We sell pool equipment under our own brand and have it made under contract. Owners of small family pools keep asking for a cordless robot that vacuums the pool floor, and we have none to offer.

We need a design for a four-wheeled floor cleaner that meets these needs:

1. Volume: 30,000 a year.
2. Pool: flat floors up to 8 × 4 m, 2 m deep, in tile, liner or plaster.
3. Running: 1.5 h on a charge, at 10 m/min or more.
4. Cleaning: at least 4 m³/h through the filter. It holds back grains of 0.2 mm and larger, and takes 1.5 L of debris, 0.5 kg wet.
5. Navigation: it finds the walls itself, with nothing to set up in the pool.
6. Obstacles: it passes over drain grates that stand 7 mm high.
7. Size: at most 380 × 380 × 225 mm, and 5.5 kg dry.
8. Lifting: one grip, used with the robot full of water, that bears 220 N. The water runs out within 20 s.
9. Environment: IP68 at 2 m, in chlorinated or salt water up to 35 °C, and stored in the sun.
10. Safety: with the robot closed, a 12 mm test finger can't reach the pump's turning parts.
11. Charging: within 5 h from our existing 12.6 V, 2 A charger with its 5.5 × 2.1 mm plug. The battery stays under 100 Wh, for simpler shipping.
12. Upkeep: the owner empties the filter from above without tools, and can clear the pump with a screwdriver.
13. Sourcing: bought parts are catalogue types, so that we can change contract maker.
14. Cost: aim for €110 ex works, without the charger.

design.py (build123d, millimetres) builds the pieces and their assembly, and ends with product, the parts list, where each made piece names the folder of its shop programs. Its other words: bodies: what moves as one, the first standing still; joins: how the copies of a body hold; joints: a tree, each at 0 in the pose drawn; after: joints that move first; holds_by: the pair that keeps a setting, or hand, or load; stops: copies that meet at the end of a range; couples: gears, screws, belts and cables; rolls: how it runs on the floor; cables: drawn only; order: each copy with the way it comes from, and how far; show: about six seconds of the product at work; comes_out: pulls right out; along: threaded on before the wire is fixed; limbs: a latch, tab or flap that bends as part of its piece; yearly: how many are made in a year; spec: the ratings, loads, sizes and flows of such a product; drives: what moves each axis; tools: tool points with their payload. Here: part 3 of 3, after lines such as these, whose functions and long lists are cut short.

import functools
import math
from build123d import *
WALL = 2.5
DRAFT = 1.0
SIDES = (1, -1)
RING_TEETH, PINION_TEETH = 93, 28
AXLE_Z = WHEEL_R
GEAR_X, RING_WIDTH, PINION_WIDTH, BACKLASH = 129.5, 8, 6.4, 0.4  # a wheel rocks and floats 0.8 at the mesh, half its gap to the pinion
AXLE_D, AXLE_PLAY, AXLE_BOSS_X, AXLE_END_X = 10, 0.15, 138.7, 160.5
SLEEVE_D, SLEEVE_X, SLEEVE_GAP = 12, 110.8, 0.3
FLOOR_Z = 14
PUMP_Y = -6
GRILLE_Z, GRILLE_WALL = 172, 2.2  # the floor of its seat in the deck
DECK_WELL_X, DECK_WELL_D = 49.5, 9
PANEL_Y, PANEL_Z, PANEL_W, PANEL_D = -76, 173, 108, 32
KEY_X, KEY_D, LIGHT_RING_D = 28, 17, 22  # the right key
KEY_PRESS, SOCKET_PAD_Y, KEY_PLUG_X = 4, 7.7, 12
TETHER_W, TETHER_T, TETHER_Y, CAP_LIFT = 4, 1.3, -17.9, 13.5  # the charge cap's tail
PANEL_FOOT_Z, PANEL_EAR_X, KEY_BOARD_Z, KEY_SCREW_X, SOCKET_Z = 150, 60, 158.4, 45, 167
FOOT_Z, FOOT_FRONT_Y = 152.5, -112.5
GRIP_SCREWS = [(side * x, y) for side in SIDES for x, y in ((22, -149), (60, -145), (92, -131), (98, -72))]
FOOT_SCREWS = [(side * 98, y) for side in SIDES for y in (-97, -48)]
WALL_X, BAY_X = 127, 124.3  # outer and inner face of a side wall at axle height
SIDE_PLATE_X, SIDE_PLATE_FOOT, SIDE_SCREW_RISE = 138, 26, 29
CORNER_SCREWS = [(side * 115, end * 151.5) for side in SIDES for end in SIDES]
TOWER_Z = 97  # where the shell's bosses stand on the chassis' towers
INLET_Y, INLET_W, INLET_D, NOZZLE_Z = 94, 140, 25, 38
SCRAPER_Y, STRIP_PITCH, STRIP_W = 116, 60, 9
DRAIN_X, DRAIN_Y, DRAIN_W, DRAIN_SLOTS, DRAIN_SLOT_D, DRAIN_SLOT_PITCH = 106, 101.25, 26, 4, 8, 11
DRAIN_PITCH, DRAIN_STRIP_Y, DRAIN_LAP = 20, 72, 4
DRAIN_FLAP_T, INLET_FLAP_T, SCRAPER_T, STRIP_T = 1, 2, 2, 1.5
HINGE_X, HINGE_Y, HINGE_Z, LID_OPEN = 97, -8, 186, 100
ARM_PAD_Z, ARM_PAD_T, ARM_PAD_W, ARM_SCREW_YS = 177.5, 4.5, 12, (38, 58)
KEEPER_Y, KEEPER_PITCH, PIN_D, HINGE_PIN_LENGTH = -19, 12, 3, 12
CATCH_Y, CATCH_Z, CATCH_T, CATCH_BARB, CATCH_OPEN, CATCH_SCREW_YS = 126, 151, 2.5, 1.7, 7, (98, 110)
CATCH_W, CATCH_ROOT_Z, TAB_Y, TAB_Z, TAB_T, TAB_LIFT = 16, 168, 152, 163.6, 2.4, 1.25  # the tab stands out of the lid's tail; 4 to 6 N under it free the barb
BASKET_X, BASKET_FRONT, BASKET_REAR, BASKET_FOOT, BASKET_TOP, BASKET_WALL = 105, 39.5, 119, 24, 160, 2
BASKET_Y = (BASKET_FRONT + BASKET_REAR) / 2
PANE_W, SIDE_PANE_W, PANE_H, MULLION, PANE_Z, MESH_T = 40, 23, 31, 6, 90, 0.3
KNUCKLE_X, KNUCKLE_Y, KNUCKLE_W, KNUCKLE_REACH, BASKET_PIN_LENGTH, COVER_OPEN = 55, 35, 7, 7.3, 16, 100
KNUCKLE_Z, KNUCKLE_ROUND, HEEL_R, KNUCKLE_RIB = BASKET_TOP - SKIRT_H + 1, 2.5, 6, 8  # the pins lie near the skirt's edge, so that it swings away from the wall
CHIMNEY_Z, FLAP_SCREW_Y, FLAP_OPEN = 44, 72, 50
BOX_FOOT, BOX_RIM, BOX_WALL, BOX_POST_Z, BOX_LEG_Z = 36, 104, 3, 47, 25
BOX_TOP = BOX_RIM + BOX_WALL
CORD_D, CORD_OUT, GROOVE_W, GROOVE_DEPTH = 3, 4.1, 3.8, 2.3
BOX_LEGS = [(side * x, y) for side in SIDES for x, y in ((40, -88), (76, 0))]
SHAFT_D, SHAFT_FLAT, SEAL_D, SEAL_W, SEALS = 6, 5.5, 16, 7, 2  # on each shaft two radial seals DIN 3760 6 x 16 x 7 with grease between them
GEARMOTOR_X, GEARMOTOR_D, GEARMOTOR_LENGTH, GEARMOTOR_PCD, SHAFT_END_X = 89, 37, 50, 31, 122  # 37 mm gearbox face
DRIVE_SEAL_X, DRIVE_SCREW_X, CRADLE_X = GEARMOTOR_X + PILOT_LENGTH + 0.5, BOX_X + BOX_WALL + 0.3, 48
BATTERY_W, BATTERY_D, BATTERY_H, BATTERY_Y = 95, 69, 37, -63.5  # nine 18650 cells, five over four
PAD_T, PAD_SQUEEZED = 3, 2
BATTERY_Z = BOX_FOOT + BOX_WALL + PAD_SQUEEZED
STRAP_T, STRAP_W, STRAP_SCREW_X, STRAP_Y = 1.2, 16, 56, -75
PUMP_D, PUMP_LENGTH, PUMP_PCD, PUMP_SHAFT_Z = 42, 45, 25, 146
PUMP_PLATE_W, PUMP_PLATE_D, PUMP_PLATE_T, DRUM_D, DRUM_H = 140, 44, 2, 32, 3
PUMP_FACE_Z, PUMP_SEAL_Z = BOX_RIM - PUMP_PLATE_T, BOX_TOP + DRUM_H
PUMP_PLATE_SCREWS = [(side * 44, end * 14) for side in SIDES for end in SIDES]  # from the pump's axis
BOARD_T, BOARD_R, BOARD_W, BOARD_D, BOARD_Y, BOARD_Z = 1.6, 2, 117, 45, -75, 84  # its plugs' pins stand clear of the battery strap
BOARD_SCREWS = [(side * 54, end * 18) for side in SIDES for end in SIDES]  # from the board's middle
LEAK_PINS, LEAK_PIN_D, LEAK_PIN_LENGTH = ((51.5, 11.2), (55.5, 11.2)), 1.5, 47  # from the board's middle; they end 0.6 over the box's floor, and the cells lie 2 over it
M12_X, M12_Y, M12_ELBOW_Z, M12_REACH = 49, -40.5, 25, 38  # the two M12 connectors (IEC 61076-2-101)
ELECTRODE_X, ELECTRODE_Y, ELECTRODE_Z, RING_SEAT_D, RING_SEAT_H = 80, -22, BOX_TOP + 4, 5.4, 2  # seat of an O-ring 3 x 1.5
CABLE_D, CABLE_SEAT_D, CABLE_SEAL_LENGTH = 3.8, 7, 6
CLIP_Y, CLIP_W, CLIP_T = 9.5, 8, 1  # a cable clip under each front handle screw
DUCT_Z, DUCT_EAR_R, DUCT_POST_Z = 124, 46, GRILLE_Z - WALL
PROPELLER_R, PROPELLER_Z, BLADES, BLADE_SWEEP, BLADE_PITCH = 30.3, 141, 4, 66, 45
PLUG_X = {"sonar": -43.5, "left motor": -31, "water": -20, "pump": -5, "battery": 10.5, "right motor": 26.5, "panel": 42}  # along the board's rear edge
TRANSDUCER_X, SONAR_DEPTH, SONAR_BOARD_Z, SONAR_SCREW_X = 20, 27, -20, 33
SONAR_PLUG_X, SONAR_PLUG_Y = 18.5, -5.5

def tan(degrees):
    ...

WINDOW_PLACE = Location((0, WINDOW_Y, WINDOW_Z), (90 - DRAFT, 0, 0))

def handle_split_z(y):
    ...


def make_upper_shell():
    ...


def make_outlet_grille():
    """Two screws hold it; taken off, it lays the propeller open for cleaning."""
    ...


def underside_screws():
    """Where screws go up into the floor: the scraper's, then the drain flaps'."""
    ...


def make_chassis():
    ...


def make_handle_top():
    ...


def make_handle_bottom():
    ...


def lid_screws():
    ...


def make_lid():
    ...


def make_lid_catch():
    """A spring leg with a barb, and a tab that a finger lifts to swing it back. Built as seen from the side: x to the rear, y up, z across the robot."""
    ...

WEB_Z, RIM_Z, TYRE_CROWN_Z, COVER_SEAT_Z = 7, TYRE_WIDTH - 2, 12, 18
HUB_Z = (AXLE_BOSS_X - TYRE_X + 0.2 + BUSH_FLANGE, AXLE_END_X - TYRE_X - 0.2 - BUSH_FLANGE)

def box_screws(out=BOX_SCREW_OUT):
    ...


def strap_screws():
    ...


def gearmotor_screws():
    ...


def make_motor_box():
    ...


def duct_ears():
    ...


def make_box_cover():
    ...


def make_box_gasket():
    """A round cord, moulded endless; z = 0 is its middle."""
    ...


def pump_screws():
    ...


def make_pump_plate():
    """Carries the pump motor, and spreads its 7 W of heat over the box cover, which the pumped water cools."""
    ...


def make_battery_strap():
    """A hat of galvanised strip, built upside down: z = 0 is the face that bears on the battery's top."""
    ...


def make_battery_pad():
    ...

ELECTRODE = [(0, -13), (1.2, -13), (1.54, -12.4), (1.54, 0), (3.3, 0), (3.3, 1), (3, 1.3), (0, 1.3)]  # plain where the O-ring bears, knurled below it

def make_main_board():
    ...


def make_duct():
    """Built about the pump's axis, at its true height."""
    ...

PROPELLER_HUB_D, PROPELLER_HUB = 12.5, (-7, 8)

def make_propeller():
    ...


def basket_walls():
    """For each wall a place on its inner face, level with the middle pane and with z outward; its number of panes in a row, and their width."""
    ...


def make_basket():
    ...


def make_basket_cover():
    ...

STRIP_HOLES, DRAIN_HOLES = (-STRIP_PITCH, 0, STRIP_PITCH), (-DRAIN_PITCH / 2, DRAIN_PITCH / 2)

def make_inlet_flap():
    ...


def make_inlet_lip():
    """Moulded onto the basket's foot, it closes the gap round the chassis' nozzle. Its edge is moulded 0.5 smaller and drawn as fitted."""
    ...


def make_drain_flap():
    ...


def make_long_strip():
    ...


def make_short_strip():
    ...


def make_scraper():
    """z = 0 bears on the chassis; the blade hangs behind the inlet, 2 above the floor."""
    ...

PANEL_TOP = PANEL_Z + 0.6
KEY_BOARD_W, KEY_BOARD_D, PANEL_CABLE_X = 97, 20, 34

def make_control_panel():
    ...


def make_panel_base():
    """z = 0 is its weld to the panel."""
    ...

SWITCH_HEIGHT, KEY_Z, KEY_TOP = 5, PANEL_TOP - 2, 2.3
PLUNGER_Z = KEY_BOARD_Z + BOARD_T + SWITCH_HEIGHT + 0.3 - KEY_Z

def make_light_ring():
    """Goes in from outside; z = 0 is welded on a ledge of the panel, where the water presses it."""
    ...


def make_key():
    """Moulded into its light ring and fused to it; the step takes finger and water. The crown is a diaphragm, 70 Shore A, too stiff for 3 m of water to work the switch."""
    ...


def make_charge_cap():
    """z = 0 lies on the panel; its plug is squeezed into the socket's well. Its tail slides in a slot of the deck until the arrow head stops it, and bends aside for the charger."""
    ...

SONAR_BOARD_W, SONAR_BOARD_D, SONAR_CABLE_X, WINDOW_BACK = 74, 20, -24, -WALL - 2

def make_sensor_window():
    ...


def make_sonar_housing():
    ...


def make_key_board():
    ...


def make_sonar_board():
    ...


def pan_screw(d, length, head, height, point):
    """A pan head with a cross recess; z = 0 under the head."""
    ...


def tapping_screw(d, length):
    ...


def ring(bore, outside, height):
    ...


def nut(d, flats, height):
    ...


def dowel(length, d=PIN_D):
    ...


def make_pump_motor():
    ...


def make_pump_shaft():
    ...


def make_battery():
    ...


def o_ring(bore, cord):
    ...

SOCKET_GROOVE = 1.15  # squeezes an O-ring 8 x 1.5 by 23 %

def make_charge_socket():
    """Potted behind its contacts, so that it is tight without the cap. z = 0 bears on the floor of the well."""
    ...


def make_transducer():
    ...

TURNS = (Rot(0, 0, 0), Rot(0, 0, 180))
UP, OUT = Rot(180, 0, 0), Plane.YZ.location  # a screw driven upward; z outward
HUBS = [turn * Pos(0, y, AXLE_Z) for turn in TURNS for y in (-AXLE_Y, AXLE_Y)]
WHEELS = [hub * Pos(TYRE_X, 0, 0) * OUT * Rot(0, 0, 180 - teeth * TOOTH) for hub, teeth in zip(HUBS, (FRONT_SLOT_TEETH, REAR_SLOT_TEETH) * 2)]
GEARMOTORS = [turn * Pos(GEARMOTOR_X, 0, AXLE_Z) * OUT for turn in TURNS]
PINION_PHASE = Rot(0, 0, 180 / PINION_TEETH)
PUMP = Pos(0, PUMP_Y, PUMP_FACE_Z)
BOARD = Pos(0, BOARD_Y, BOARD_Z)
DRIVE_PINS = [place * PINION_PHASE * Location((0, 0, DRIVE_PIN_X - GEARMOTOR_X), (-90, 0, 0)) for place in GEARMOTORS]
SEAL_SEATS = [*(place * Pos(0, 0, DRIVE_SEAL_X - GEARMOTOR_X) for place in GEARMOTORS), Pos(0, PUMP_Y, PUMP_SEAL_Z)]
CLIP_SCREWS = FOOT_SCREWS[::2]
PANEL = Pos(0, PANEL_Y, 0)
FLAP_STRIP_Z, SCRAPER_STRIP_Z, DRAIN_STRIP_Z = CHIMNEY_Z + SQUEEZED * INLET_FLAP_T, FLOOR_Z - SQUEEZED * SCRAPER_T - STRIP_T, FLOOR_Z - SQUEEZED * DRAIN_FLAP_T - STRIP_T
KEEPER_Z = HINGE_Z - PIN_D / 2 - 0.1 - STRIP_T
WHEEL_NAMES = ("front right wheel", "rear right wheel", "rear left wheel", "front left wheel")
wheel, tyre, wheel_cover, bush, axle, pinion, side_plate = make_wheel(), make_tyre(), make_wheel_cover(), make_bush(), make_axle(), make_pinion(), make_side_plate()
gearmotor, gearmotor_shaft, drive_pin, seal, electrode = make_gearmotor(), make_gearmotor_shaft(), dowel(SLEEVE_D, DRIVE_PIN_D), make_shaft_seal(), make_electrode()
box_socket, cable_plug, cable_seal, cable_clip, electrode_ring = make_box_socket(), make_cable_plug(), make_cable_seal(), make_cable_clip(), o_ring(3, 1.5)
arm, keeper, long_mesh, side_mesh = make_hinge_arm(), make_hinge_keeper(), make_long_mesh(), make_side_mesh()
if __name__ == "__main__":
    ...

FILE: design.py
    hinge_pin, basket_pin, leak_pin = dowel(HINGE_PIN_LENGTH), dowel(BASKET_PIN_LENGTH), dowel(LEAK_PIN_LENGTH, LEAK_PIN_D)
    drain_flap, long_strip, short_strip, key, light_ring, transducer = make_drain_flap(), make_long_strip(), make_short_strip(), make_key(), make_light_ring(), make_transducer()
    st22, st29_short, st29, st29_long, st35, st42 = (tapping_screw(*size) for size in ((2.2, 6.5), (2.9, 8), (2.9, 9.5), (2.9, 13), (3.5, 16), (4.2, 13)))
    m3, m3_long, m5, washer, m12_nut = pan_screw(3, 6, 5.6, 2.4, False), pan_screw(3, 8, 5.6, 2.4, False), pan_screw(5, 10, 9.5, 3.7, False), ring(5.3, 15, 1.2), nut(12, 18, 6)
    scraper_screws, drain_screws = underside_screws()
    assembly = Compound(children=[
        Location() * make_chassis(),  # Chassis-1
        Location() * make_upper_shell(),  # Upper shell-1
        Location() * make_outlet_grille(),  # Outlet grille-1
        Location() * make_handle_top(),  # Handle top-1
        Location() * make_handle_bottom(),  # Handle bottom-1
        *[Pos(x, y, handle_split_z(y) - 1) * UP * st29 for x, y in GRIP_SCREWS],  # Grip screw
        *[Pos(x, y, FOOT_Z - WALL - CLIP_T * ((x, y) in CLIP_SCREWS)) * UP * st42 for x, y in FOOT_SCREWS],  # Handle screw
        *[Pos(x, y, FOOT_Z - WALL) * cable_clip for x, y in CLIP_SCREWS],  # Cable clip
        *[Pos(x, y, TOWER_Z - WALL) * UP * st42 for x, y in CORNER_SCREWS],  # Shell screw
        *[Pos(side * DECK_WELL_X, PUMP_Y, GRILLE_Z + WALL) * st35 for side in SIDES],  # Deck screw
        *[turn * Pos(SIDE_PLATE_X, 0, AXLE_Z) * OUT * side_plate for turn in TURNS],  # Side plate
        *[turn * Pos(SIDE_PLATE_X - 2, 0, AXLE_Z + way * SIDE_SCREW_RISE) * OUT * st29 for turn in TURNS for way in SIDES],  # Side screw
        *[hub * Pos(BAY_X - 0.1, 0, 0) * OUT * axle for hub in HUBS],  # Axle
        *[place * wheel for place in WHEELS],  # Wheel
        *[place * seat * bush for seat in (Pos(0, 0, HUB_Z[0]), Pos(0, 0, HUB_Z[1]) * UP) for place in WHEELS],  # Bush
        *[place * tyre for place in WHEELS],  # Tyre
        *[place * wheel_cover for place in WHEELS],  # Wheel cover
        *[hub * Pos(AXLE_END_X, 0, 0) * OUT * washer for hub in HUBS],  # Axle washer
        *[hub * Pos(AXLE_END_X + 1.2, 0, 0) * OUT * m5 for hub in HUBS],  # Axle screw
        *[place * Pos(0, 0, GEAR_X - GEARMOTOR_X) * PINION_PHASE * pinion for place in GEARMOTORS],  # Pinion
        Location() * make_motor_box(),  # Motor box-1
        *[Pos(x, y, BOX_LEG_Z - WALL) * UP * st42 for x, y in BOX_LEGS],  # Leg screw
        *[place * gearmotor for place in GEARMOTORS],  # Gearmotor
        *[place * PINION_PHASE * gearmotor_shaft for place in GEARMOTORS],  # Gearmotor shaft
        *[place * Pos(0, 0, -SLEEVE_D / 2) * drive_pin for place in DRIVE_PINS],  # Drive pin
        *[place * Pos(x, y, DRIVE_SCREW_X - GEARMOTOR_X) * m3_long for place in GEARMOTORS for x, y in gearmotor_screws()],  # Gearmotor screw
        *[place * Pos(0, 0, k * SEAL_W) * seal for k in range(SEALS) for place in SEAL_SEATS],  # Shaft seal
        Pos(0, BATTERY_Y, BATTERY_Z - PAD_SQUEEZED) * make_battery_pad(),  # Battery pad-1
        Pos(0, BATTERY_Y, BATTERY_Z) * make_battery(),  # Battery-1
        Pos(0, STRAP_Y, BATTERY_Z + BATTERY_H) * UP * make_battery_strap(),  # Battery strap-1
        *[Pos(x, y, BOX_POST_Z + STRAP_T) * st29_short for x, y in strap_screws()],  # Strap screw
        Pos(0, 0, BOX_RIM - GROOVE_DEPTH / 2) * make_box_gasket(),  # Box gasket-1
        Location() * make_box_cover(),  # Box cover-1
        *[Pos(x, y, BOX_TOP) * st29 for x, y in box_screws()],  # Box screw
        PUMP * make_pump_motor(),  # Pump motor-1
        PUMP * make_pump_shaft(),  # Pump shaft-1
        PUMP * make_pump_plate(),  # Pump plate-1
        *[PUMP * Pos(x, y, PUMP_PLATE_T) * m3 for x, y in pump_screws()],  # Pump motor screw
        *[PUMP * Pos(x, y) * UP * st29 for x, y in PUMP_PLATE_SCREWS],  # Pump plate screw
        BOARD * make_main_board(),  # Main board-1
        *[BOARD * Pos(x, y, BOARD_T) * st29 for x, y in BOARD_SCREWS],  # Board screw
        *[BOARD * Pos(x, y, BOARD_T + 1 - LEAK_PIN_LENGTH) * leak_pin for x, y in LEAK_PINS],  # Leak pin
        *[Pos(side * M12_X, M12_Y, BOX_TOP) * box_socket for side in SIDES],  # Box socket
        *[Pos(side * M12_X, M12_Y, BOX_RIM) * UP * m12_nut for side in SIDES],  # Box socket nut
        *[Pos(side * M12_X, M12_Y, BOX_TOP) * turn * cable_plug for side, turn in zip(SIDES, TURNS)],  # Cable plug
        *[Pos(side * ELECTRODE_X, ELECTRODE_Y, ELECTRODE_Z - RING_SEAT_H / 2) * electrode_ring for side in SIDES],  # Electrode ring
        *[Pos(side * ELECTRODE_X, ELECTRODE_Y, ELECTRODE_Z) * electrode for side in SIDES],  # Water electrode
        Pos(0, PUMP_Y, PROPELLER_Z) * make_propeller(),  # Propeller-1
        Pos(0, PUMP_Y, PROPELLER_Z + PROPELLER_HUB[1]) * m3_long,  # Propeller screw-1
        Pos(0, PUMP_Y, 0) * make_duct(),  # Duct-1
        *[Pos(x, y, DUCT_Z + WALL) * st29 for x, y in duct_ears()],  # Duct screw
        Location() * make_lid(),  # Lid-1
        *[Pos(side * HINGE_X, HINGE_Y, HINGE_Z) * OUT * arm for side in SIDES],  # Hinge arm
        *[Pos(side * HINGE_X - HINGE_PIN_LENGTH / 2, HINGE_Y, HINGE_Z) * OUT * hinge_pin for side in SIDES],  # Hinge pin
        *[Pos(side * HINGE_X, KEEPER_Y, KEEPER_Z) * keeper for side in SIDES],  # Hinge keeper
        *[Pos(side * HINGE_X + way * KEEPER_PITCH / 2, KEEPER_Y, KEEPER_Z) * UP * st29_short for side in SIDES for way in SIDES],  # Keeper screw
        OUT * make_lid_catch(),  # Lid catch-1
        *[Pos(x, y, ARM_PAD_Z - ARM_PAD_T) * UP * st29_long for x, y in lid_screws()[0]],  # Arm screw
        *[Pos(x, y, ARM_PAD_Z - CATCH_T) * UP * st29 for x, y in lid_screws()[1]],  # Catch screw
        Location() * make_basket(),  # Basket-1
        Location() * make_inlet_lip(),  # Inlet lip-1
        *[place * Pos(0, 0, -MESH_T) * long_mesh for place, _, _ in basket_walls()[:2]],  # Long mesh
        *[place * Pos(0, 0, -MESH_T) * side_mesh for place, _, _ in basket_walls()[2:]],  # Side mesh
        Pos(0, FLAP_SCREW_Y, CHIMNEY_Z) * make_inlet_flap(),  # Inlet flap-1
        Pos(0, FLAP_SCREW_Y, FLAP_STRIP_Z) * long_strip,  # Long strip-1
        *[Pos(x, FLAP_SCREW_Y, FLAP_STRIP_Z + STRIP_T) * st29 for x in STRIP_HOLES],  # Flap screw
        Location() * make_basket_cover(),  # Basket cover-1
        *[Pos(side * KNUCKLE_X - BASKET_PIN_LENGTH / 2, KNUCKLE_Y, KNUCKLE_Z) * OUT * basket_pin for side in SIDES],  # Basket pin
        Pos(0, SCRAPER_Y, FLOOR_Z) * make_scraper(),  # Scraper-1
        Pos(0, SCRAPER_Y, SCRAPER_STRIP_Z) * long_strip,  # Long strip-2
        *[Pos(x, y, SCRAPER_STRIP_Z) * UP * st29 for x, y in scraper_screws],  # Scraper screw
        *[Pos(side * DRAIN_X, DRAIN_STRIP_Y, FLOOR_Z - DRAIN_FLAP_T) * drain_flap for side in SIDES],  # Drain flap
        *[Pos(side * DRAIN_X, DRAIN_STRIP_Y, DRAIN_STRIP_Z) * short_strip for side in SIDES],  # Short strip
        *[Pos(x, y, DRAIN_STRIP_Z) * UP * st29 for x, y in drain_screws],  # Drain screw
        PANEL * make_control_panel(),  # Control panel-1
        *[PANEL * Pos(side * KEY_X, 0, KEY_Z) * light_ring for side in SIDES],  # Light ring
        *[PANEL * Pos(side * KEY_X, 0, KEY_Z) * key for side in SIDES],  # Key
        PANEL * Pos(0, 0, SOCKET_Z) * make_charge_socket(),  # Charge socket-1
        PANEL * Pos(0, 0, SOCKET_Z + SOCKET_GROOVE / 2) * o_ring(8, 1.5),  # Socket ring-1
        PANEL * Pos(0, 0, SOCKET_Z - 2) * UP * nut(8, 13, 4),  # Socket nut-1
        PANEL * Pos(0, 0, PANEL_TOP) * make_charge_cap(),  # Charge cap-1
        PANEL * Pos(0, 0, KEY_BOARD_Z) * make_key_board(),  # Key board-1
        *[PANEL * Pos(side * KEY_SCREW_X, 0, KEY_BOARD_Z) * UP * st22 for side in SIDES],  # Key board screw
        PANEL * Pos(0, 0, PANEL_FOOT_Z) * make_panel_base(),  # Panel base-1
        *[PANEL * Pos(side * PANEL_EAR_X, 0, PANEL_FOOT_Z) * UP * st29 for side in SIDES],  # Panel screw
        *[place * cable_seal for place in (PANEL * Pos(PANEL_CABLE_X, 0, PANEL_FOOT_Z - 2), WINDOW_PLACE * Pos(SONAR_CABLE_X, 0, -SONAR_DEPTH))],  # Cable seal
        WINDOW_PLACE * make_sensor_window(),  # Sensor window-1
        *[WINDOW_PLACE * Pos(side * TRANSDUCER_X, 0, -2) * transducer for side in SIDES],  # Transducer
        WINDOW_PLACE * make_sonar_housing(),  # Sonar housing-1
        WINDOW_PLACE * Pos(0, 0, SONAR_BOARD_Z) * make_sonar_board(),  # Sonar board-1
        *[WINDOW_PLACE * Pos(side * SONAR_SCREW_X, 0, SONAR_BOARD_Z + BOARD_T) * st22 for side in SIDES],  # Sonar board screw
    ])


def copies(name, first, last=None):
    """copies("Pin", 3): Pin-1 to Pin-3; copies("Pin", 4, 6): Pin-4 to Pin-6."""
    return [f"{name}-{k}" for k in (range(first, last + 1) if last else range(1, first + 1))]


def put(names, way=None, travel=30, **more):
    return {"put": [names] if isinstance(names, str) else names, **({"from": way, "travel": travel} if way else {}), **more}


def made(name, material, finish, **more):
    return {name: {"folder": name.lower().replace(" ", "_"), "material": material, "finish": finish, **more}}


def screws(standard, *names):
    return {name: {"bought": standard, "material": "stainless steel 316", "finish": "stainless steel"} for name in names}


def tapped(points, top=0, depth=6):
    return [{"male": False, "d": 3, "pitch": 0.5, "from": [x, y, top], "to": [x, y, top - depth]} for x, y in points]


def m12(male, start, end):
    return {"male": male, "d": 12, "pitch": 1, "from": [0, 0, start], "to": [0, 0, end]}


def cable(d, finish, *points):
    """points: ((x, y, z), direction)."""
    return {"d": d, "finish": finish, "through": [["frame", list(p[0]), list(p[1])] for p in points]}


ABOVE, BELOW, RIGHT, LEFT, AHEAD, BEHIND = [0, 0, 1], [0, 0, -1], [1, 0, 0], [-1, 0, 0], [0, -1, 0], [0, 1, 0]
TEAL, GREY, CHARCOAL, BLACK = "#4cc4b2 plastic", "#63676b plastic", "#303032 plastic", "#242425 plastic"
GEARMOTOR = "brushless geared motor 37 mm 12 V 5 W with Hall sensors and driver, 36:1, 100 rpm, 0.32 N m"  # ordered, like the pump motor, with a long ground stainless shaft for the seals
PUMP_MOTOR = "brushless motor 42 mm 12 V 35 W, 2800 rpm, two ball bearings"
PLUG_Y, PLUG_Z = BOARD_Y + BOARD_D / 2, BOARD_Z + BOARD_T + 3
PH, VH = (2, 1), (3.96, 9)  # JST plugs: pitch, and how far in from the board's edge the lead is crimped
PHASES, CORES = ("yellow rubber", "green rubber", "blue rubber"), [f"{colour} rubber" for colour in ("red", "black", "white", "yellow", "green", "blue")]
SONAR_EXIT = tuple(round(v, 1) for v in (WINDOW_PLACE * Pos(SONAR_CABLE_X, 0, SONAR_BOARD_Z)).position)
WINDOW_BACKWARD = [0, 1, -tan(DRAFT)]
GEAR_RATIO = RING_TEETH / PINION_TEETH
DRIVEN = ((1, "right", 1, 2), (2, "left", 4, 3))  # pinion, side, front wheel, rear wheel


def plug(name, count, series):
    """For each pin of a plug on the main board: where its lead leaves, and how far that is from the plug's middle."""
    pitch, inset = series
    return [(((PLUG_X[name] + x, PLUG_Y - inset, PLUG_Z), BEHIND), x) for x in (pitch * (k - (count - 1) / 2) for k in range(count))]


def wheel_steps(k):
    inside, outside = (LEFT, RIGHT) if k < 3 else (RIGHT, LEFT)
    return {"group": f"wheel {k}", "steps": [put(f"Wheel-{k}"), put(f"Bush-{k}", inside), put(f"Bush-{k + 4}", outside), put(f"Tyre-{k}", inside, 40)]}


def drive_steps(k, way):
    """The gearmotor is lowered into the box and slid out into its bore; the seals go over its shaft, then the pin through it."""
    side = way[0]
    return [put([f"Gearmotor-{k}", f"Gearmotor shaft-{k}"], path=[[-side * (SHAFT_END_X - GEARMOTOR_X + 1), 0, 0], [0, 0, 70]]), put(copies("Gearmotor screw", 4 * k - 3, 4 * k), way),
            put(f"Shaft seal-{k}", way, 35), put(f"Shaft seal-{k + 3}", way, 35), put(f"Drive pin-{k}", list(DRIVE_PINS[k - 1].z_axis.direction), 15)]


def slack_loop(side):
    """From an M12 plug down the bay beside the box, and up to its clip under the shell."""
    (x, y), z, out = CLIP_SCREWS[0], FOOT_Z - WALL - (CABLE_D + CLIP_T) / 2 - 0.05, [side, 0, 0]
    back = [-side, 0, 0]
    return [((side * (M12_X + M12_REACH), M12_Y, BOX_TOP + M12_ELBOW_Z), out), ((side * 111, -50, 108), BELOW), ((side * 108, -52, 58), BELOW), ((side * 106, -80, 30), AHEAD),
            ((side * 106, -108, 58), ABOVE), ((side * 117, y + CLIP_Y - 3, 130), ABOVE), ((side * (x + CLIP_W / 2), y + CLIP_Y, z), back), ((side * (x - CLIP_W / 2), y + CLIP_Y, z), back)]


def transducer_lead(side, way):
    """Looped behind the window: long enough to plug it in with the housing held 25 mm off."""
    x, dx, board = side * TRANSDUCER_X, way * 0.65, SONAR_BOARD_Z + BOARD_T + 2.2
    points = (((x + dx, 3, -11), (0, 0, -1)), ((side * 10, 8 + dx, -14.5), (-side, 0, 0)), ((side * 3.5 + dx, 0, -12), (0, -1, 0)), ((side * 11, -13 - dx, -13), (side, 0, -0.2)),
              ((side * SONAR_PLUG_X + dx, SONAR_PLUG_Y - 3, board), (0, 1, 0)))
    turn = Location((0, 0, 0), WINDOW_PLACE.orientation)
    return [(tuple((WINDOW_PLACE * Pos(*at)).position), tuple((turn * Pos(*heading)).position)) for at, heading in points]


product = {
    "name": "Cordless four-wheel pool floor cleaner",
    "yearly": 30000,
    "pieces": {
        **made("Chassis", "ASA", CHARCOAL), **made("Upper shell", "ASA", TEAL), **made("Outlet grille", "ASA", TEAL), **made("Side plate", "ASA", CHARCOAL),
        **made("Handle top", "ASA", GREY), **made("Handle bottom", "ASA", GREY),
        **made("Lid", "PC", "#55565a plastic"), **made("Hinge arm", "PA6-GF30", BLACK), **made("Lid catch", "acetal (POM)", BLACK),  # the lid is smoked and see-through
        **made("Hinge keeper", "stainless steel 316", "stainless steel"),
        **made("Wheel", "acetal (POM)", CHARCOAL), **made("Tyre", "TPU", "black rubber"), **made("Wheel cover", "ASA", CHARCOAL),
        **made("Bush", "acetal (POM)", "white plastic"), **made("Pinion", "acetal (POM)", "white plastic"),
        **made("Axle", "stainless steel 316", "stainless steel"),

        **made("Motor box", "PC-ABS V0", BLACK), **made("Box cover", "PC-ABS V0", BLACK), **made("Box gasket", "silicone", "#d9622b rubber"),
        **made("Pump plate", "aluminium 5052-H32", "aluminium"),  # the plate is bedded in heat paste
        **made("Battery strap", "galvanised steel DX51D", "zinc steel"), **made("Battery pad", "foam", "black foam"),
        **made("Water electrode", "stainless steel 316", "stainless steel"),
        **made("Main board", "FR4", "green plastic"), **made("Key board", "FR4", "green plastic"), **made("Sonar board", "FR4", "green plastic"),
        **made("Propeller", "PA6-GF30", BLACK), **made("Duct", "ABS", BLACK),
        **made("Basket", "PP", "#46494d plastic"), **made("Basket cover", "PP", "#46494d plastic"),
        **made("Long mesh", "fabric", "#d8dcd8 fabric"), **made("Side mesh", "fabric", "#d8dcd8 fabric"),  # woven 150 micron polypropylene mesh, drawn as a sheet
        **made("Inlet lip", "TPE", "black rubber"), **made("Inlet flap", "silicone", "#c9cdd0 rubber"), **made("Drain flap", "silicone", "#c9cdd0 rubber"), **made("Scraper", "rubber EPDM", "black rubber"),
        **made("Long strip", "stainless steel 316", "stainless steel"), **made("Short strip", "stainless steel 316", "stainless steel"),
        **made("Control panel", "ASA", "#45484b plastic"), **made("Panel base", "ASA", "#45484b plastic"), **made("Light ring", "PC", "#27b5cf plastic"),
        **made("Key", "TPE", "#45484b rubber"), **made("Charge cap", "silicone", "#45484b rubber"),
        **made("Sensor window", "PC", "#141416 plastic"), **made("Sonar housing", "PC", BLACK),
        "Gearmotor": {"bought": GEARMOTOR, "finish": "zinc steel", "grams": 190, "threads": tapped(gearmotor_screws())},
        "Gearmotor shaft": {"bought": GEARMOTOR, "material": "stainless steel 316", "finish": "stainless steel", "grams": 11},
        "Pump motor": {"bought": PUMP_MOTOR, "finish": "blackened steel", "grams": 260, "threads": tapped(pump_screws())},
        "Pump shaft": {"bought": PUMP_MOTOR, "material": "stainless steel 316", "finish": "stainless steel", "grams": 14, "threads": tapped([(0, 0)], PUMP_SHAFT_Z - PUMP_FACE_Z, 8)},
        "Battery": {"bought": "lithium-ion battery pack 3S3P 11.1 V 7800 mAh with protection board and thermistor", "finish": "blue plastic", "grams": 450},
        "Leak pin": {"bought": "tinned copper wire 1.5 mm, cut to 47 mm", "finish": "zinc steel", "grams": 0.7},
        "Shaft seal": {"bought": "radial shaft seal DIN 3760 6 x 16 x 7 with stainless spring", "material": "rubber FKM", "finish": "brown rubber", "grams": 2},
        "Transducer": {"bought": "piezo sonar transducer 16 mm 1 MHz, with leads and JST GH plug", "finish": "brass", "grams": 5},
        "Box socket": {"bought": "M12 panel socket IP68, 8 poles of 2 A, with O-ring and leads", "material": "stainless steel 316", "finish": "stainless steel", "grams": 16,
                       "threads": [m12(True, 0, -10), m12(False, 12, 4.5)]},
        "Cable plug": {"bought": "M12 angled plug IP68, 8 poles of 2 A, moulded on its cable", "finish": BLACK, "grams": 18, "threads": [m12(True, 12, 5)]},  # only its ring turns
        "Box socket nut": {"bought": "ISO4035 M12x1"},
        "Cable seal": {"bought": "cable seal for a 3.5 to 4 mm cable in a 7 mm seat", "material": "silicone", "finish": "blue rubber", "grams": 0.2},
        "Electrode ring": {"bought": "ORING 3x1.5", "material": "rubber EPDM"},
        "Charge socket": {"bought": "potted DC panel socket IP68, 5.5 x 2.1, 5 A, M8 x 1", "material": "stainless steel 316", "finish": "stainless steel", "grams": 4,
                          "threads": [{"male": True, "d": 8, "pitch": 1, "from": [0, 0, 0], "to": [0, 0, -8]}]},
        "Socket ring": {"bought": "ORING 8x1.5", "material": "rubber EPDM"}, "Socket nut": {"bought": "ISO4035 M8x1"},
        "Cable clip": {"bought": "P-clip for a 4 mm cable, 4.4 hole", "material": "stainless steel 316", "finish": "stainless steel", "grams": 1},
        "Drive pin": {"bought": "grooved pin ISO 8742 2.5 x 12, knurled in its middle third", "material": "stainless steel 316", "finish": "stainless steel", "grams": 0.5},  # grooves not drawn
        "Axle washer": {"bought": "wide washer ISO 7093 M5, 5.3 x 15 x 1.2", "material": "stainless steel 316", "finish": "stainless steel", "grams": 1.5},
        "Hinge pin": {"bought": "grooved pin ISO 8742 3 x 12, knurled in its middle third", "material": "stainless steel 316", "finish": "stainless steel", "grams": 0.7},  # grooves not drawn
        "Basket pin": {"bought": "pin 3 x 16, knurled at one end", "material": "stainless steel 316", "finish": "stainless steel", "grams": 0.9},  # knurl not drawn
        **screws("TAPPING 2.2x6.5", "Key board screw", "Sonar board screw"),
        **screws("TAPPING 2.9x8", "Keeper screw", "Strap screw"),
        **screws("TAPPING 2.9x9.5", "Grip screw", "Side screw", "Box screw", "Pump plate screw", "Board screw", "Duct screw", "Catch screw", "Flap screw",
                 "Scraper screw", "Drain screw", "Panel screw"),
        **screws("TAPPING 2.9x13", "Arm screw"), **screws("TAPPING 3.5x16", "Deck screw"),
        **screws("TAPPING 4.2x13", "Handle screw", "Shell screw", "Leg screw"),
        # The machine screws come with a locking patch on the thread
        **screws("ISO7045 M3x6", "Pump motor screw"), **screws("ISO7045 M3x8", "Propeller screw"), **screws("ISO7045 M5x10", "Axle screw"),
        "Gearmotor screw": {"bought": "sealing screw M3x8, pan head with a captive O-ring", "material": "stainless steel 316", "finish": "stainless steel", "grams": 0.8,
                            "threads": [{"male": True, "d": 3, "pitch": 0.5, "from": [0, 0, -1], "to": [0, 0, -8]}]},  # its O-ring lies in a groove under the head
    },
    "bodies": {
        "frame": ["Chassis-1"],
        **{name: [f"Wheel-{k}", f"Bush-{k}", f"Bush-{k + 4}", f"Tyre-{k}", f"Wheel cover-{k}"] for k, name in enumerate(WHEEL_NAMES, 1)},
        "right pinion": ["Pinion-1", "Gearmotor shaft-1", "Drive pin-1"],
        "left pinion": ["Pinion-2", "Gearmotor shaft-2", "Drive pin-2"],
        "propeller": ["Propeller-1", "Pump shaft-1", "Propeller screw-1"],
        "lid": ["Lid-1", "Lid catch-1", *copies("Hinge arm", 2), *copies("Hinge pin", 2), *copies("Arm screw", 4), *copies("Catch screw", 2)],
        "basket": ["Basket-1", "Inlet lip-1", *copies("Long mesh", 2), *copies("Side mesh", 2), "Inlet flap-1", "Long strip-1", *copies("Flap screw", 3), *copies("Basket pin", 2)],
        "basket cover": ["Basket cover-1"],
        "charge cap": ["Charge cap-1"],
    },
    # A tyre is stretched over its keyed rim, not pressed, and a leak pin is soldered into its board; the welds are ultrasonic, their energy directors left out
    "joins": [
        *([axle, "Chassis-1", "press"] for axle in copies("Axle", 4)),
        *([piece, f"Wheel-{k}", how] for k in range(1, 5) for piece, how in ((f"Bush-{k}", "press"), (f"Bush-{k + 4}", "press"), (f"Tyre-{k}", "press"), (f"Wheel cover-{k}", "snap"))),
        *([f"{a}-{k}", b.format(k), how] for k in (1, 2) for a, b, how in (
            ("Pinion", "Gearmotor shaft-{}", "press"), ("Drive pin", "Gearmotor shaft-{}", "press"), ("Water electrode", "Box cover-1", "press"), ("Hinge pin", "Hinge arm-{}", "press"),
            ("Basket pin", "Basket-1", "press"), ("Leak pin", "Main board-1", "press"), ("Long mesh", "Basket-1", "weld"), ("Side mesh", "Basket-1", "weld"), ("Light ring", "Control panel-1", "weld"),
            ("Key", "Light ring-{}", "overmould"), ("Transducer", "Sensor window-1", "glue"))),
        *([seal, seat, "press"] for seal, seat in zip(copies("Shaft seal", 3 * SEALS), ("Motor box-1", "Motor box-1", "Box cover-1") * SEALS)),
        ["Inlet lip-1", "Basket-1", "overmould"], ["Battery pad-1", "Motor box-1", "glue"], ["Panel base-1", "Control panel-1", "weld"],
        ["Sensor window-1", "Upper shell-1", "glue"], ["Sonar housing-1", "Sensor window-1", "glue"], ["Cable seal-1", "Panel base-1", "press"], ["Cable seal-2", "Sonar housing-1", "press"],
    ],
    "joints": [
        *({"name": f"{side} pinion", "type": "hinge", "on": "frame", "moves": f"{side} pinion", "at": [way * GEAR_X, 0, AXLE_Z], "axis": RIGHT} for side, way in zip(("right", "left"), SIDES)),
        *({"name": name, "type": "hinge", "on": "frame", "moves": name, "at": list((place * Pos(0, 0, TYRE_CROWN_Z)).position), "axis": RIGHT} for name, place in zip(WHEEL_NAMES, WHEELS)),
        {"name": "pump", "type": "hinge", "on": "frame", "moves": "propeller", "at": [0, PUMP_Y, PUMP_FACE_Z], "axis": ABOVE},  # turning anticlockwise from above, the left-hand blades lift the water
        {"name": "lid", "type": "hinge", "on": "frame", "moves": "lid", "at": [0, HINGE_Y, HINGE_Z], "axis": RIGHT, "range": [0, LID_OPEN], "after": {"lid catch": CATCH_OPEN}},
        {"name": "basket", "type": "slide", "on": "frame", "moves": "basket", "at": [0, BASKET_Y, BASKET_FOOT], "axis": ABOVE, "range": [0, 180], "comes_out": True, "holds_by": "hand",
         "after": {"lid catch": CATCH_OPEN, "lid": LID_OPEN}},
        {"name": "basket cover", "type": "hinge", "on": "basket", "moves": "basket cover", "at": [0, KNUCKLE_Y, KNUCKLE_Z], "axis": RIGHT, "range": [0, COVER_OPEN], "holds_by": "hand",
         "after": {"lid catch": CATCH_OPEN, "lid": LID_OPEN, "basket": 180, "cover catch": 5}},
        {"name": "charge cap", "type": "slide", "on": "frame", "moves": "charge cap", "at": [0, PANEL_Y, PANEL_TOP], "axis": ABOVE, "range": [0, CAP_LIFT],
         "holds_by": ["Charge cap-1", "Control panel-1"]},
    ],
    "limbs": [
        {"name": "inlet flap", "of": "Inlet flap-1", "box": [[-INLET_W, STRIP_W / 2 + 1, -1], [INLET_W, 2 * INLET_D, INLET_FLAP_T + 1]], "at": [0, FLAP_SCREW_Y + STRIP_W / 2 + 1, CHIMNEY_Z + INLET_FLAP_T], "axis": RIGHT,
         "range": [0, FLAP_OPEN]},
        {"name": "lid catch", "of": "Lid catch-1", "box": [[CATCH_Y - 2, CATCH_Z - 5, -CATCH_W], [TAB_Y + 1, CATCH_ROOT_Z, CATCH_W]], "at": [0, CATCH_Y + 0.9, CATCH_ROOT_Z], "axis": RIGHT,
         "range": [0, CATCH_OPEN]},
        *({"name": f"{name} key", "of": f"Key-{k}", "box": [[-4, -4, PLUNGER_Z - 1], [4, 4, KEY_TOP + 1]], "at": [side * KEY_X, PANEL_Y + KEY_D / 2 - 1, PANEL_TOP - 1], "axis": RIGHT,
           "range": [0, KEY_PRESS]} for k, name, side in zip((1, 2), ("mode", "power"), SIDES)),
        {"name": "cover catch", "of": "Basket cover-1", "box": [[-10, BASKET_REAR, BASKET_TOP - 18], [10, BASKET_REAR + 4, BASKET_TOP - 0.5]], "at": [0, BASKET_REAR + 1, BASKET_TOP - 0.5], "axis": RIGHT, "range": [0, 5]},
    ],
    "stops": [
        {"joint": "lid", "at": 0, "between": ["Lid-1", "Upper shell-1"]}, {"joint": "lid", "at": LID_OPEN, "between": ["Hinge arm-1", "Upper shell-1"]},
        {"joint": "basket", "at": 0, "between": ["Basket-1", "Chassis-1"]},
        {"joint": "charge cap", "at": 0, "between": ["Charge cap-1", "Control panel-1"]}, {"joint": "charge cap", "at": CAP_LIFT, "between": ["Charge cap-1", "Upper shell-1"]},
        {"joint": "basket cover", "at": 0, "between": ["Basket cover-1", "Basket-1"]}, {"joint": "basket cover", "at": COVER_OPEN, "between": ["Basket cover-1", "Basket-1"]},
    ],
    "couples": [
        *({"follows": f"{side} pinion", "drive": f"front {side} wheel", "ratio": -GEAR_RATIO, "between": [f"Pinion-{k}", f"Wheel-{front}"]} for k, side, front, _ in DRIVEN),
        *({"follows": f"rear {side} wheel", "drive": f"{side} pinion", "ratio": -1 / GEAR_RATIO, "between": [f"Wheel-{rear}", f"Pinion-{k}"]} for k, side, _, rear in DRIVEN),
    ],
    "rolls": {"along": AHEAD, "wheels": [[name, f"Tyre-{k}"] for k, name in enumerate(WHEEL_NAMES, 1)]},
    "drives": [
        # 100 rpm through 28:93 turns the wheels at 30 rpm: 15 m/min, and 0.96 N m a side.
        # Each gearmotor drives its pinion, and that both wheels of the side; the drive is stated at the front wheel
        *({"joint": f"front {side} wheel", "by": [f"Gearmotor-{k}", f"Gearmotor shaft-{k}"], "rated": 0.96, "peak": 2.4, "speed": 180, "brake": False} for k, side, _, _ in DRIVEN),
        {"joint": "pump", "by": ["Pump motor-1", "Pump shaft-1"], "rated": 0.1, "peak": 0.16, "speed": 16800, "brake": False},
    ],
    "tools": [{"on": "Basket-1", "at": [0, BASKET_Y, CHIMNEY_Z], "payload_kg": 0.5}],
    # Supply: the pack gives 11.1 V (12.6 V full), 4.5 A running and 8 A peak, through a keyed four-way VH plug and a 10 A fuse on the main board. A regulator there makes 3.3 V, 0.5 A.
    # Motors' rail: a 6 milliohm transistor (0.4 W at 8 A) with a soft start of 4 A. Out of water, after a leak, or at a touch of the power key, the controller opens it. There are no brakes.
    # Charging: a 12.6 V, 2 A constant-current charger, by the socket, the panel cable, a 3 A fuse and two transistors back to back, to the pack's protection board.
    # The controller closes these only while no leak is stored, the charger gives 12 to 13 V and the thermistor reads 10 to 45 C; open, they leave the socket dead.
    # Pump motor: three half bridges of transistors on the main board, 3.2 A running and 5 A peak, three 1 mm2 leads to a three-way VH plug; a shunt reports a clogged filter.
    # Left and right gearmotor: each commutates by its own Hall sensors and driver, 0.5 A running and 1.5 A peak; five leads (rail, ground, speed, direction, pulses that count the distance) to a PH plug.
    # Sonar: four cores (3.3 V switched by the controller, ground, ping, echo) to the left M12 plug. Keys, lights and charging: the six-core panel cable to the right one.
    # Each hangs in a loop beside the box, away from the pump, so that the shell can lie upside down before the nose while it is plugged in; each is drawn as its sheath
    # Water electrodes: two leads, pushed on their tips, to an analogue input.
    # Leak pins: on the board, to a second analogue input. Once they are wet the controller stores the leak and blinks both lights, until the repairer clears it.
    # The board lies face up in the box. The leads from the cover hang in loops: lifted 50 and held 75 to the rear, it leaves all plugs open from above.
    "cables": [
        *(cable(d, finish, pin, ((22 + x / 2, -38, PLUG_Z), [0.4, 1, 0]), ((29 + x, -14, 68), BELOW), ((29 + x, BATTERY_Y + BATTERY_D / 2, 53), AHEAD))
          for (pin, x), d, finish in zip(plug("battery", 4, VH)[:0:-1], (2.4, 2.4, 1.2), ("red rubber", "black rubber", "white rubber"))),
        *(cable(2, finish, pin, ((-22 + x, -33, PLUG_Z), [-0.6, 1, 0]), ((-30 + x, -14, 70), BELOW), ((-28 + x, 1, 52), [0.3, 1, -0.5]), ((-14 + x / 2, 12 - x, 45), RIGHT), ((x, PUMP_Y, PUMP_FACE_Z - PUMP_LENGTH), ABOVE))
          for (pin, x), finish in zip(plug("pump", 3, VH), PHASES)),
        *(cable(1.1, finish, pin, ((side * 32 + x / 2, -24, AXLE_Z + 13), BEHIND), ((side * (GEARMOTOR_X - GEARMOTOR_LENGTH), -4 - side * x * 0.6, AXLE_Z + 11), [side, 0, 0]))
          for name, side in zip(("right", "left"), SIDES) for (pin, x), finish in zip(plug(f"{name} motor", 5, PH), CORES)),
        *(cable(1.2, "yellow rubber", pin, ((PLUG_X["water"] + side * 12, -37 + side, 97), [side, 0.2, 0]), ((side * 40, -28, 98), [side, 0.1, 0]), ((side * 58, -24, 76), BELOW),
                ((side * 69, -24, 54), [side, 0, 0]), ((side * ELECTRODE_X, -24, 76), ABOVE), ((side * ELECTRODE_X, ELECTRODE_Y, ELECTRODE_Z + ELECTRODE[0][1]), ABOVE))
          for (pin, _), side in zip(plug("water", 2, PH), SIDES[::-1])),
        *(cable(1, finish, pin, ((side * 55 + x, -46, 72), BELOW), ((side * 55 + x, -39, 43), BEHIND), ((side * 55 + x, -32, 70), ABOVE), ((side * M12_X + x / 2, M12_Y, BOX_TOP - 10), ABOVE))
          for name, side, count in (("panel", 1, 6), ("sonar", -1, 4)) for (pin, x), finish in zip(plug(name, count, PH), CORES)),
        cable(CABLE_D, "black rubber", *slack_loop(1), ((PANEL_CABLE_X + 17, PANEL_Y - 3, 122), LEFT), ((PANEL_CABLE_X, PANEL_Y, 139), ABOVE), ((PANEL_CABLE_X, PANEL_Y, PANEL_FOOT_Z), ABOVE)),
        *(cable(1, finish, ((PANEL_CABLE_X, PANEL_Y + (k - 2.5) / 2, PANEL_FOOT_Z), ABOVE), ((PANEL_CABLE_X - 6, PANEL_Y + 1.4 * (k - 2.5), KEY_BOARD_Z - 2.8), LEFT),
                ((KEY_PLUG_X + 6.5, PANEL_Y + PH[0] * (k - 2.5), KEY_BOARD_Z - 2.8), LEFT)) for k, finish in enumerate(CORES)),
        cable(CABLE_D, "black rubber", *slack_loop(-1), ((-68, -76, 136), [1, 0.6, -0.5]), ((-41, -66, 129), RIGHT), ((SONAR_EXIT[0], SONAR_EXIT[1] + 16, SONAR_EXIT[2] - 0.3), AHEAD), (SONAR_EXIT, AHEAD)),
        *(cable(0.8, finish, *transducer_lead(side, way)) for side in SIDES for way, finish in zip(SIDES, CORES)),
        *(cable(1.2, finish, ((way * 2.1, PANEL_Y, SOCKET_Z - 13), [0, 1, -0.4]), ((way * 2.1, PANEL_Y + SOCKET_PAD_Y, KEY_BOARD_Z), ABOVE)) for way, finish in zip(SIDES, CORES)),
    ],
    "order": [
        put("Chassis-1"),
        put(copies("Axle", 2), LEFT, 45), put(copies("Axle", 3, 4), RIGHT, 45),
        put(["Scraper-1", *copies("Drain flap", 2)], BELOW), put(["Long strip-2", *copies("Short strip", 2)], BELOW), put([*copies("Scraper screw", 3), *copies("Drain screw", 4)], BELOW),
        {"group": "pump", "steps": [put(["Pump motor-1", "Pump shaft-1"]), put("Pump plate-1", ABOVE, 60), put(copies("Pump motor screw", 4), ABOVE, 10)]},
        {"group": "cover", "steps": [
            put("Box cover-1"), put([*copies("Electrode ring", 2), *copies("Box socket", 2)], ABOVE), put(copies("Water electrode", 2), ABOVE), put(copies("Box socket nut", 2), BELOW),
            put("@pump", BELOW, 60), put(copies("Pump plate screw", 4), BELOW, 60), put("Shaft seal-3", ABOVE, 45), put("Shaft seal-6", ABOVE, 45)]},
        {"group": "board", "steps": [put("Main board-1"), put(copies("Leak pin", 2), BELOW, 60)]},
        {"group": "box", "steps": [
            put("Motor box-1"), *drive_steps(1, RIGHT), *drive_steps(2, LEFT),
            put("Battery pad-1", ABOVE, 75), put("Battery-1", ABOVE, 75), put("Battery strap-1", ABOVE, 75), put(copies("Strap screw", 2), ABOVE, 75),
            put("@board", ABOVE, 70), put(copies("Board screw", 4), ABOVE),
            put("Box gasket-1", ABOVE), put("@cover", ABOVE, 65), put(copies("Box screw", len(box_screws())), ABOVE),
            put("Propeller-1", ABOVE), put("Propeller screw-1", ABOVE), put("Duct-1", ABOVE, 40), put(copies("Duct screw", 4), ABOVE, 60)]},
        put("@box", ABOVE, 150), put(copies("Leg screw", 4), BELOW),
        put("Pinion-1", RIGHT, 40), put("Pinion-2", LEFT, 40), put("Side plate-1", RIGHT), put("Side plate-2", LEFT),
        put(copies("Side screw", 2), RIGHT), put(copies("Side screw", 3, 4), LEFT),
        {"group": "sonar back", "steps": [put("Sonar housing-1"), put("Sonar board-1", [-v for v in WINDOW_BACKWARD]), put(copies("Sonar board screw", 2), [-v for v in WINDOW_BACKWARD])]},
        {"group": "sonar", "steps": [put("Sensor window-1"), put(copies("Transducer", 2), WINDOW_BACKWARD), put("@sonar back", WINDOW_BACKWARD), put("Cable seal-2", WINDOW_BACKWARD)]},
        *({"group": f"key {k}", "steps": [put(f"Light ring-{k}"), put(f"Key-{k}", ABOVE)]} for k in (1, 2)),
        {"group": "panel", "steps": [
            put("Control panel-1"), put("@key 1", ABOVE), put("@key 2", ABOVE), put("Socket ring-1", ABOVE), put("Charge socket-1", ABOVE), put("Socket nut-1", BELOW),
            put("Key board-1", BELOW), put(copies("Key board screw", 2), BELOW), put("Panel base-1", BELOW), put("Cable seal-1", BELOW)]},
        {"group": "handle", "steps": [put("Handle top-1"), put("Handle bottom-1", BELOW, 40), put(copies("Grip screw", len(GRIP_SCREWS)), BELOW, 45)]},
        *({"group": f"arm {k}", "steps": [put(f"Hinge arm-{k}"), put(f"Hinge pin-{k}", RIGHT, 15)]} for k in (1, 2)),
        {"group": "lid", "steps": [put("Lid-1"), put("Lid catch-1", BELOW), put(copies("Catch screw", 2), BELOW)]},
        {"group": "shell", "steps": [
            put("Upper shell-1"), put("@panel", BELOW, 100), put(copies("Panel screw", 2), BELOW, 90), put("Charge cap-1", ABOVE), put("@sonar", path=[[0, 4, 0], [0, 0, -80]]),
            put("@handle", ABOVE, 60), put(copies("Cable clip", 2), BELOW, 90), put(copies("Handle screw", 4), BELOW, 90),
            put("@arm 1", BELOW, 115), put("@arm 2", BELOW, 115), put(copies("Hinge keeper", 2), path=[[0, 0, -2], [0, -3, 0], [0, 0, -108]]), put(copies("Keeper screw", 4), BELOW, 115),
            put("@lid", ABOVE, 60), put(copies("Arm screw", 4), BELOW, 110)]},
        {"group": "basket", "steps": [
            put("Basket-1"), put("Inlet lip-1", BELOW), *(put(name, path=[[x, y, 0], [0, 0, 135]]) for name, x, y in (("Long mesh-1", 0, 1), ("Long mesh-2", 0, -1), ("Side mesh-1", -1, 0), ("Side mesh-2", 1, 0))),
            put("Inlet flap-1", ABOVE, 125), put("Long strip-1", ABOVE, 125), put(copies("Flap screw", 3), ABOVE, 130),
            put("Basket cover-1", ABOVE), put("Basket pin-1", RIGHT, 20), put("Basket pin-2", LEFT, 20)]},
        put("@basket", ABOVE, 160), put(copies("Cable plug", 2), ABOVE),  # the plugs hang on the shell's cables, and go on while it lies before the nose
        put("@shell", ABOVE, 110), put(copies("Shell screw", 4), BELOW, 95), put("Outlet grille-1", ABOVE), put(copies("Deck screw", 2), ABOVE, 40),
        *(wheel_steps(k) for k in range(1, 5)),
        *(step for k, way in enumerate((RIGHT, RIGHT, LEFT, LEFT), 1) for step in (put(f"@wheel {k}", way, 40), put(f"Axle washer-{k}", way), put(f"Axle screw-{k}", way), put(f"Wheel cover-{k}", way))),
    ],
    "show": [
        {"move": {"power key": KEY_PRESS}, "seconds": 0.2},
        {"light": True, "move": {"power key": 0, "pump": 720, "inlet flap": FLAP_OPEN}, "seconds": 0.4, "steady": True},
        {"move": {"roll": 480, "pump": 5040}, "seconds": 2.4, "steady": True},
        {"move": {"inlet flap": 0, "lid catch": CATCH_OPEN}, "seconds": 0.3},
        {"move": {"lid": LID_OPEN}, "seconds": 1},
        {"move": {"basket": 180}, "seconds": 1},
        {"move": {"cover catch": 5}, "seconds": 0.2},
        {"move": {"basket cover": COVER_OPEN}, "seconds": 0.8},
    ],
    "spec": {"grams": 4550, "volts": 11.1, "watts": 50, "ip": 68, "run_hours": 1.5,
             "loads": [{"on": "Handle bottom-1", "newtons": 220, "way": ABOVE, "at": [0, -150, handle_split_z(-150) - 8]}],
             "flows": [{"of": "water", "bar": 0.04, "in": [0, INLET_Y, FLOOR_Z + 3], "out": [0, PUMP_Y, GRILLE_Z - 1], "open": {"inlet flap": FLAP_OPEN}, "bore": 10}]},
}
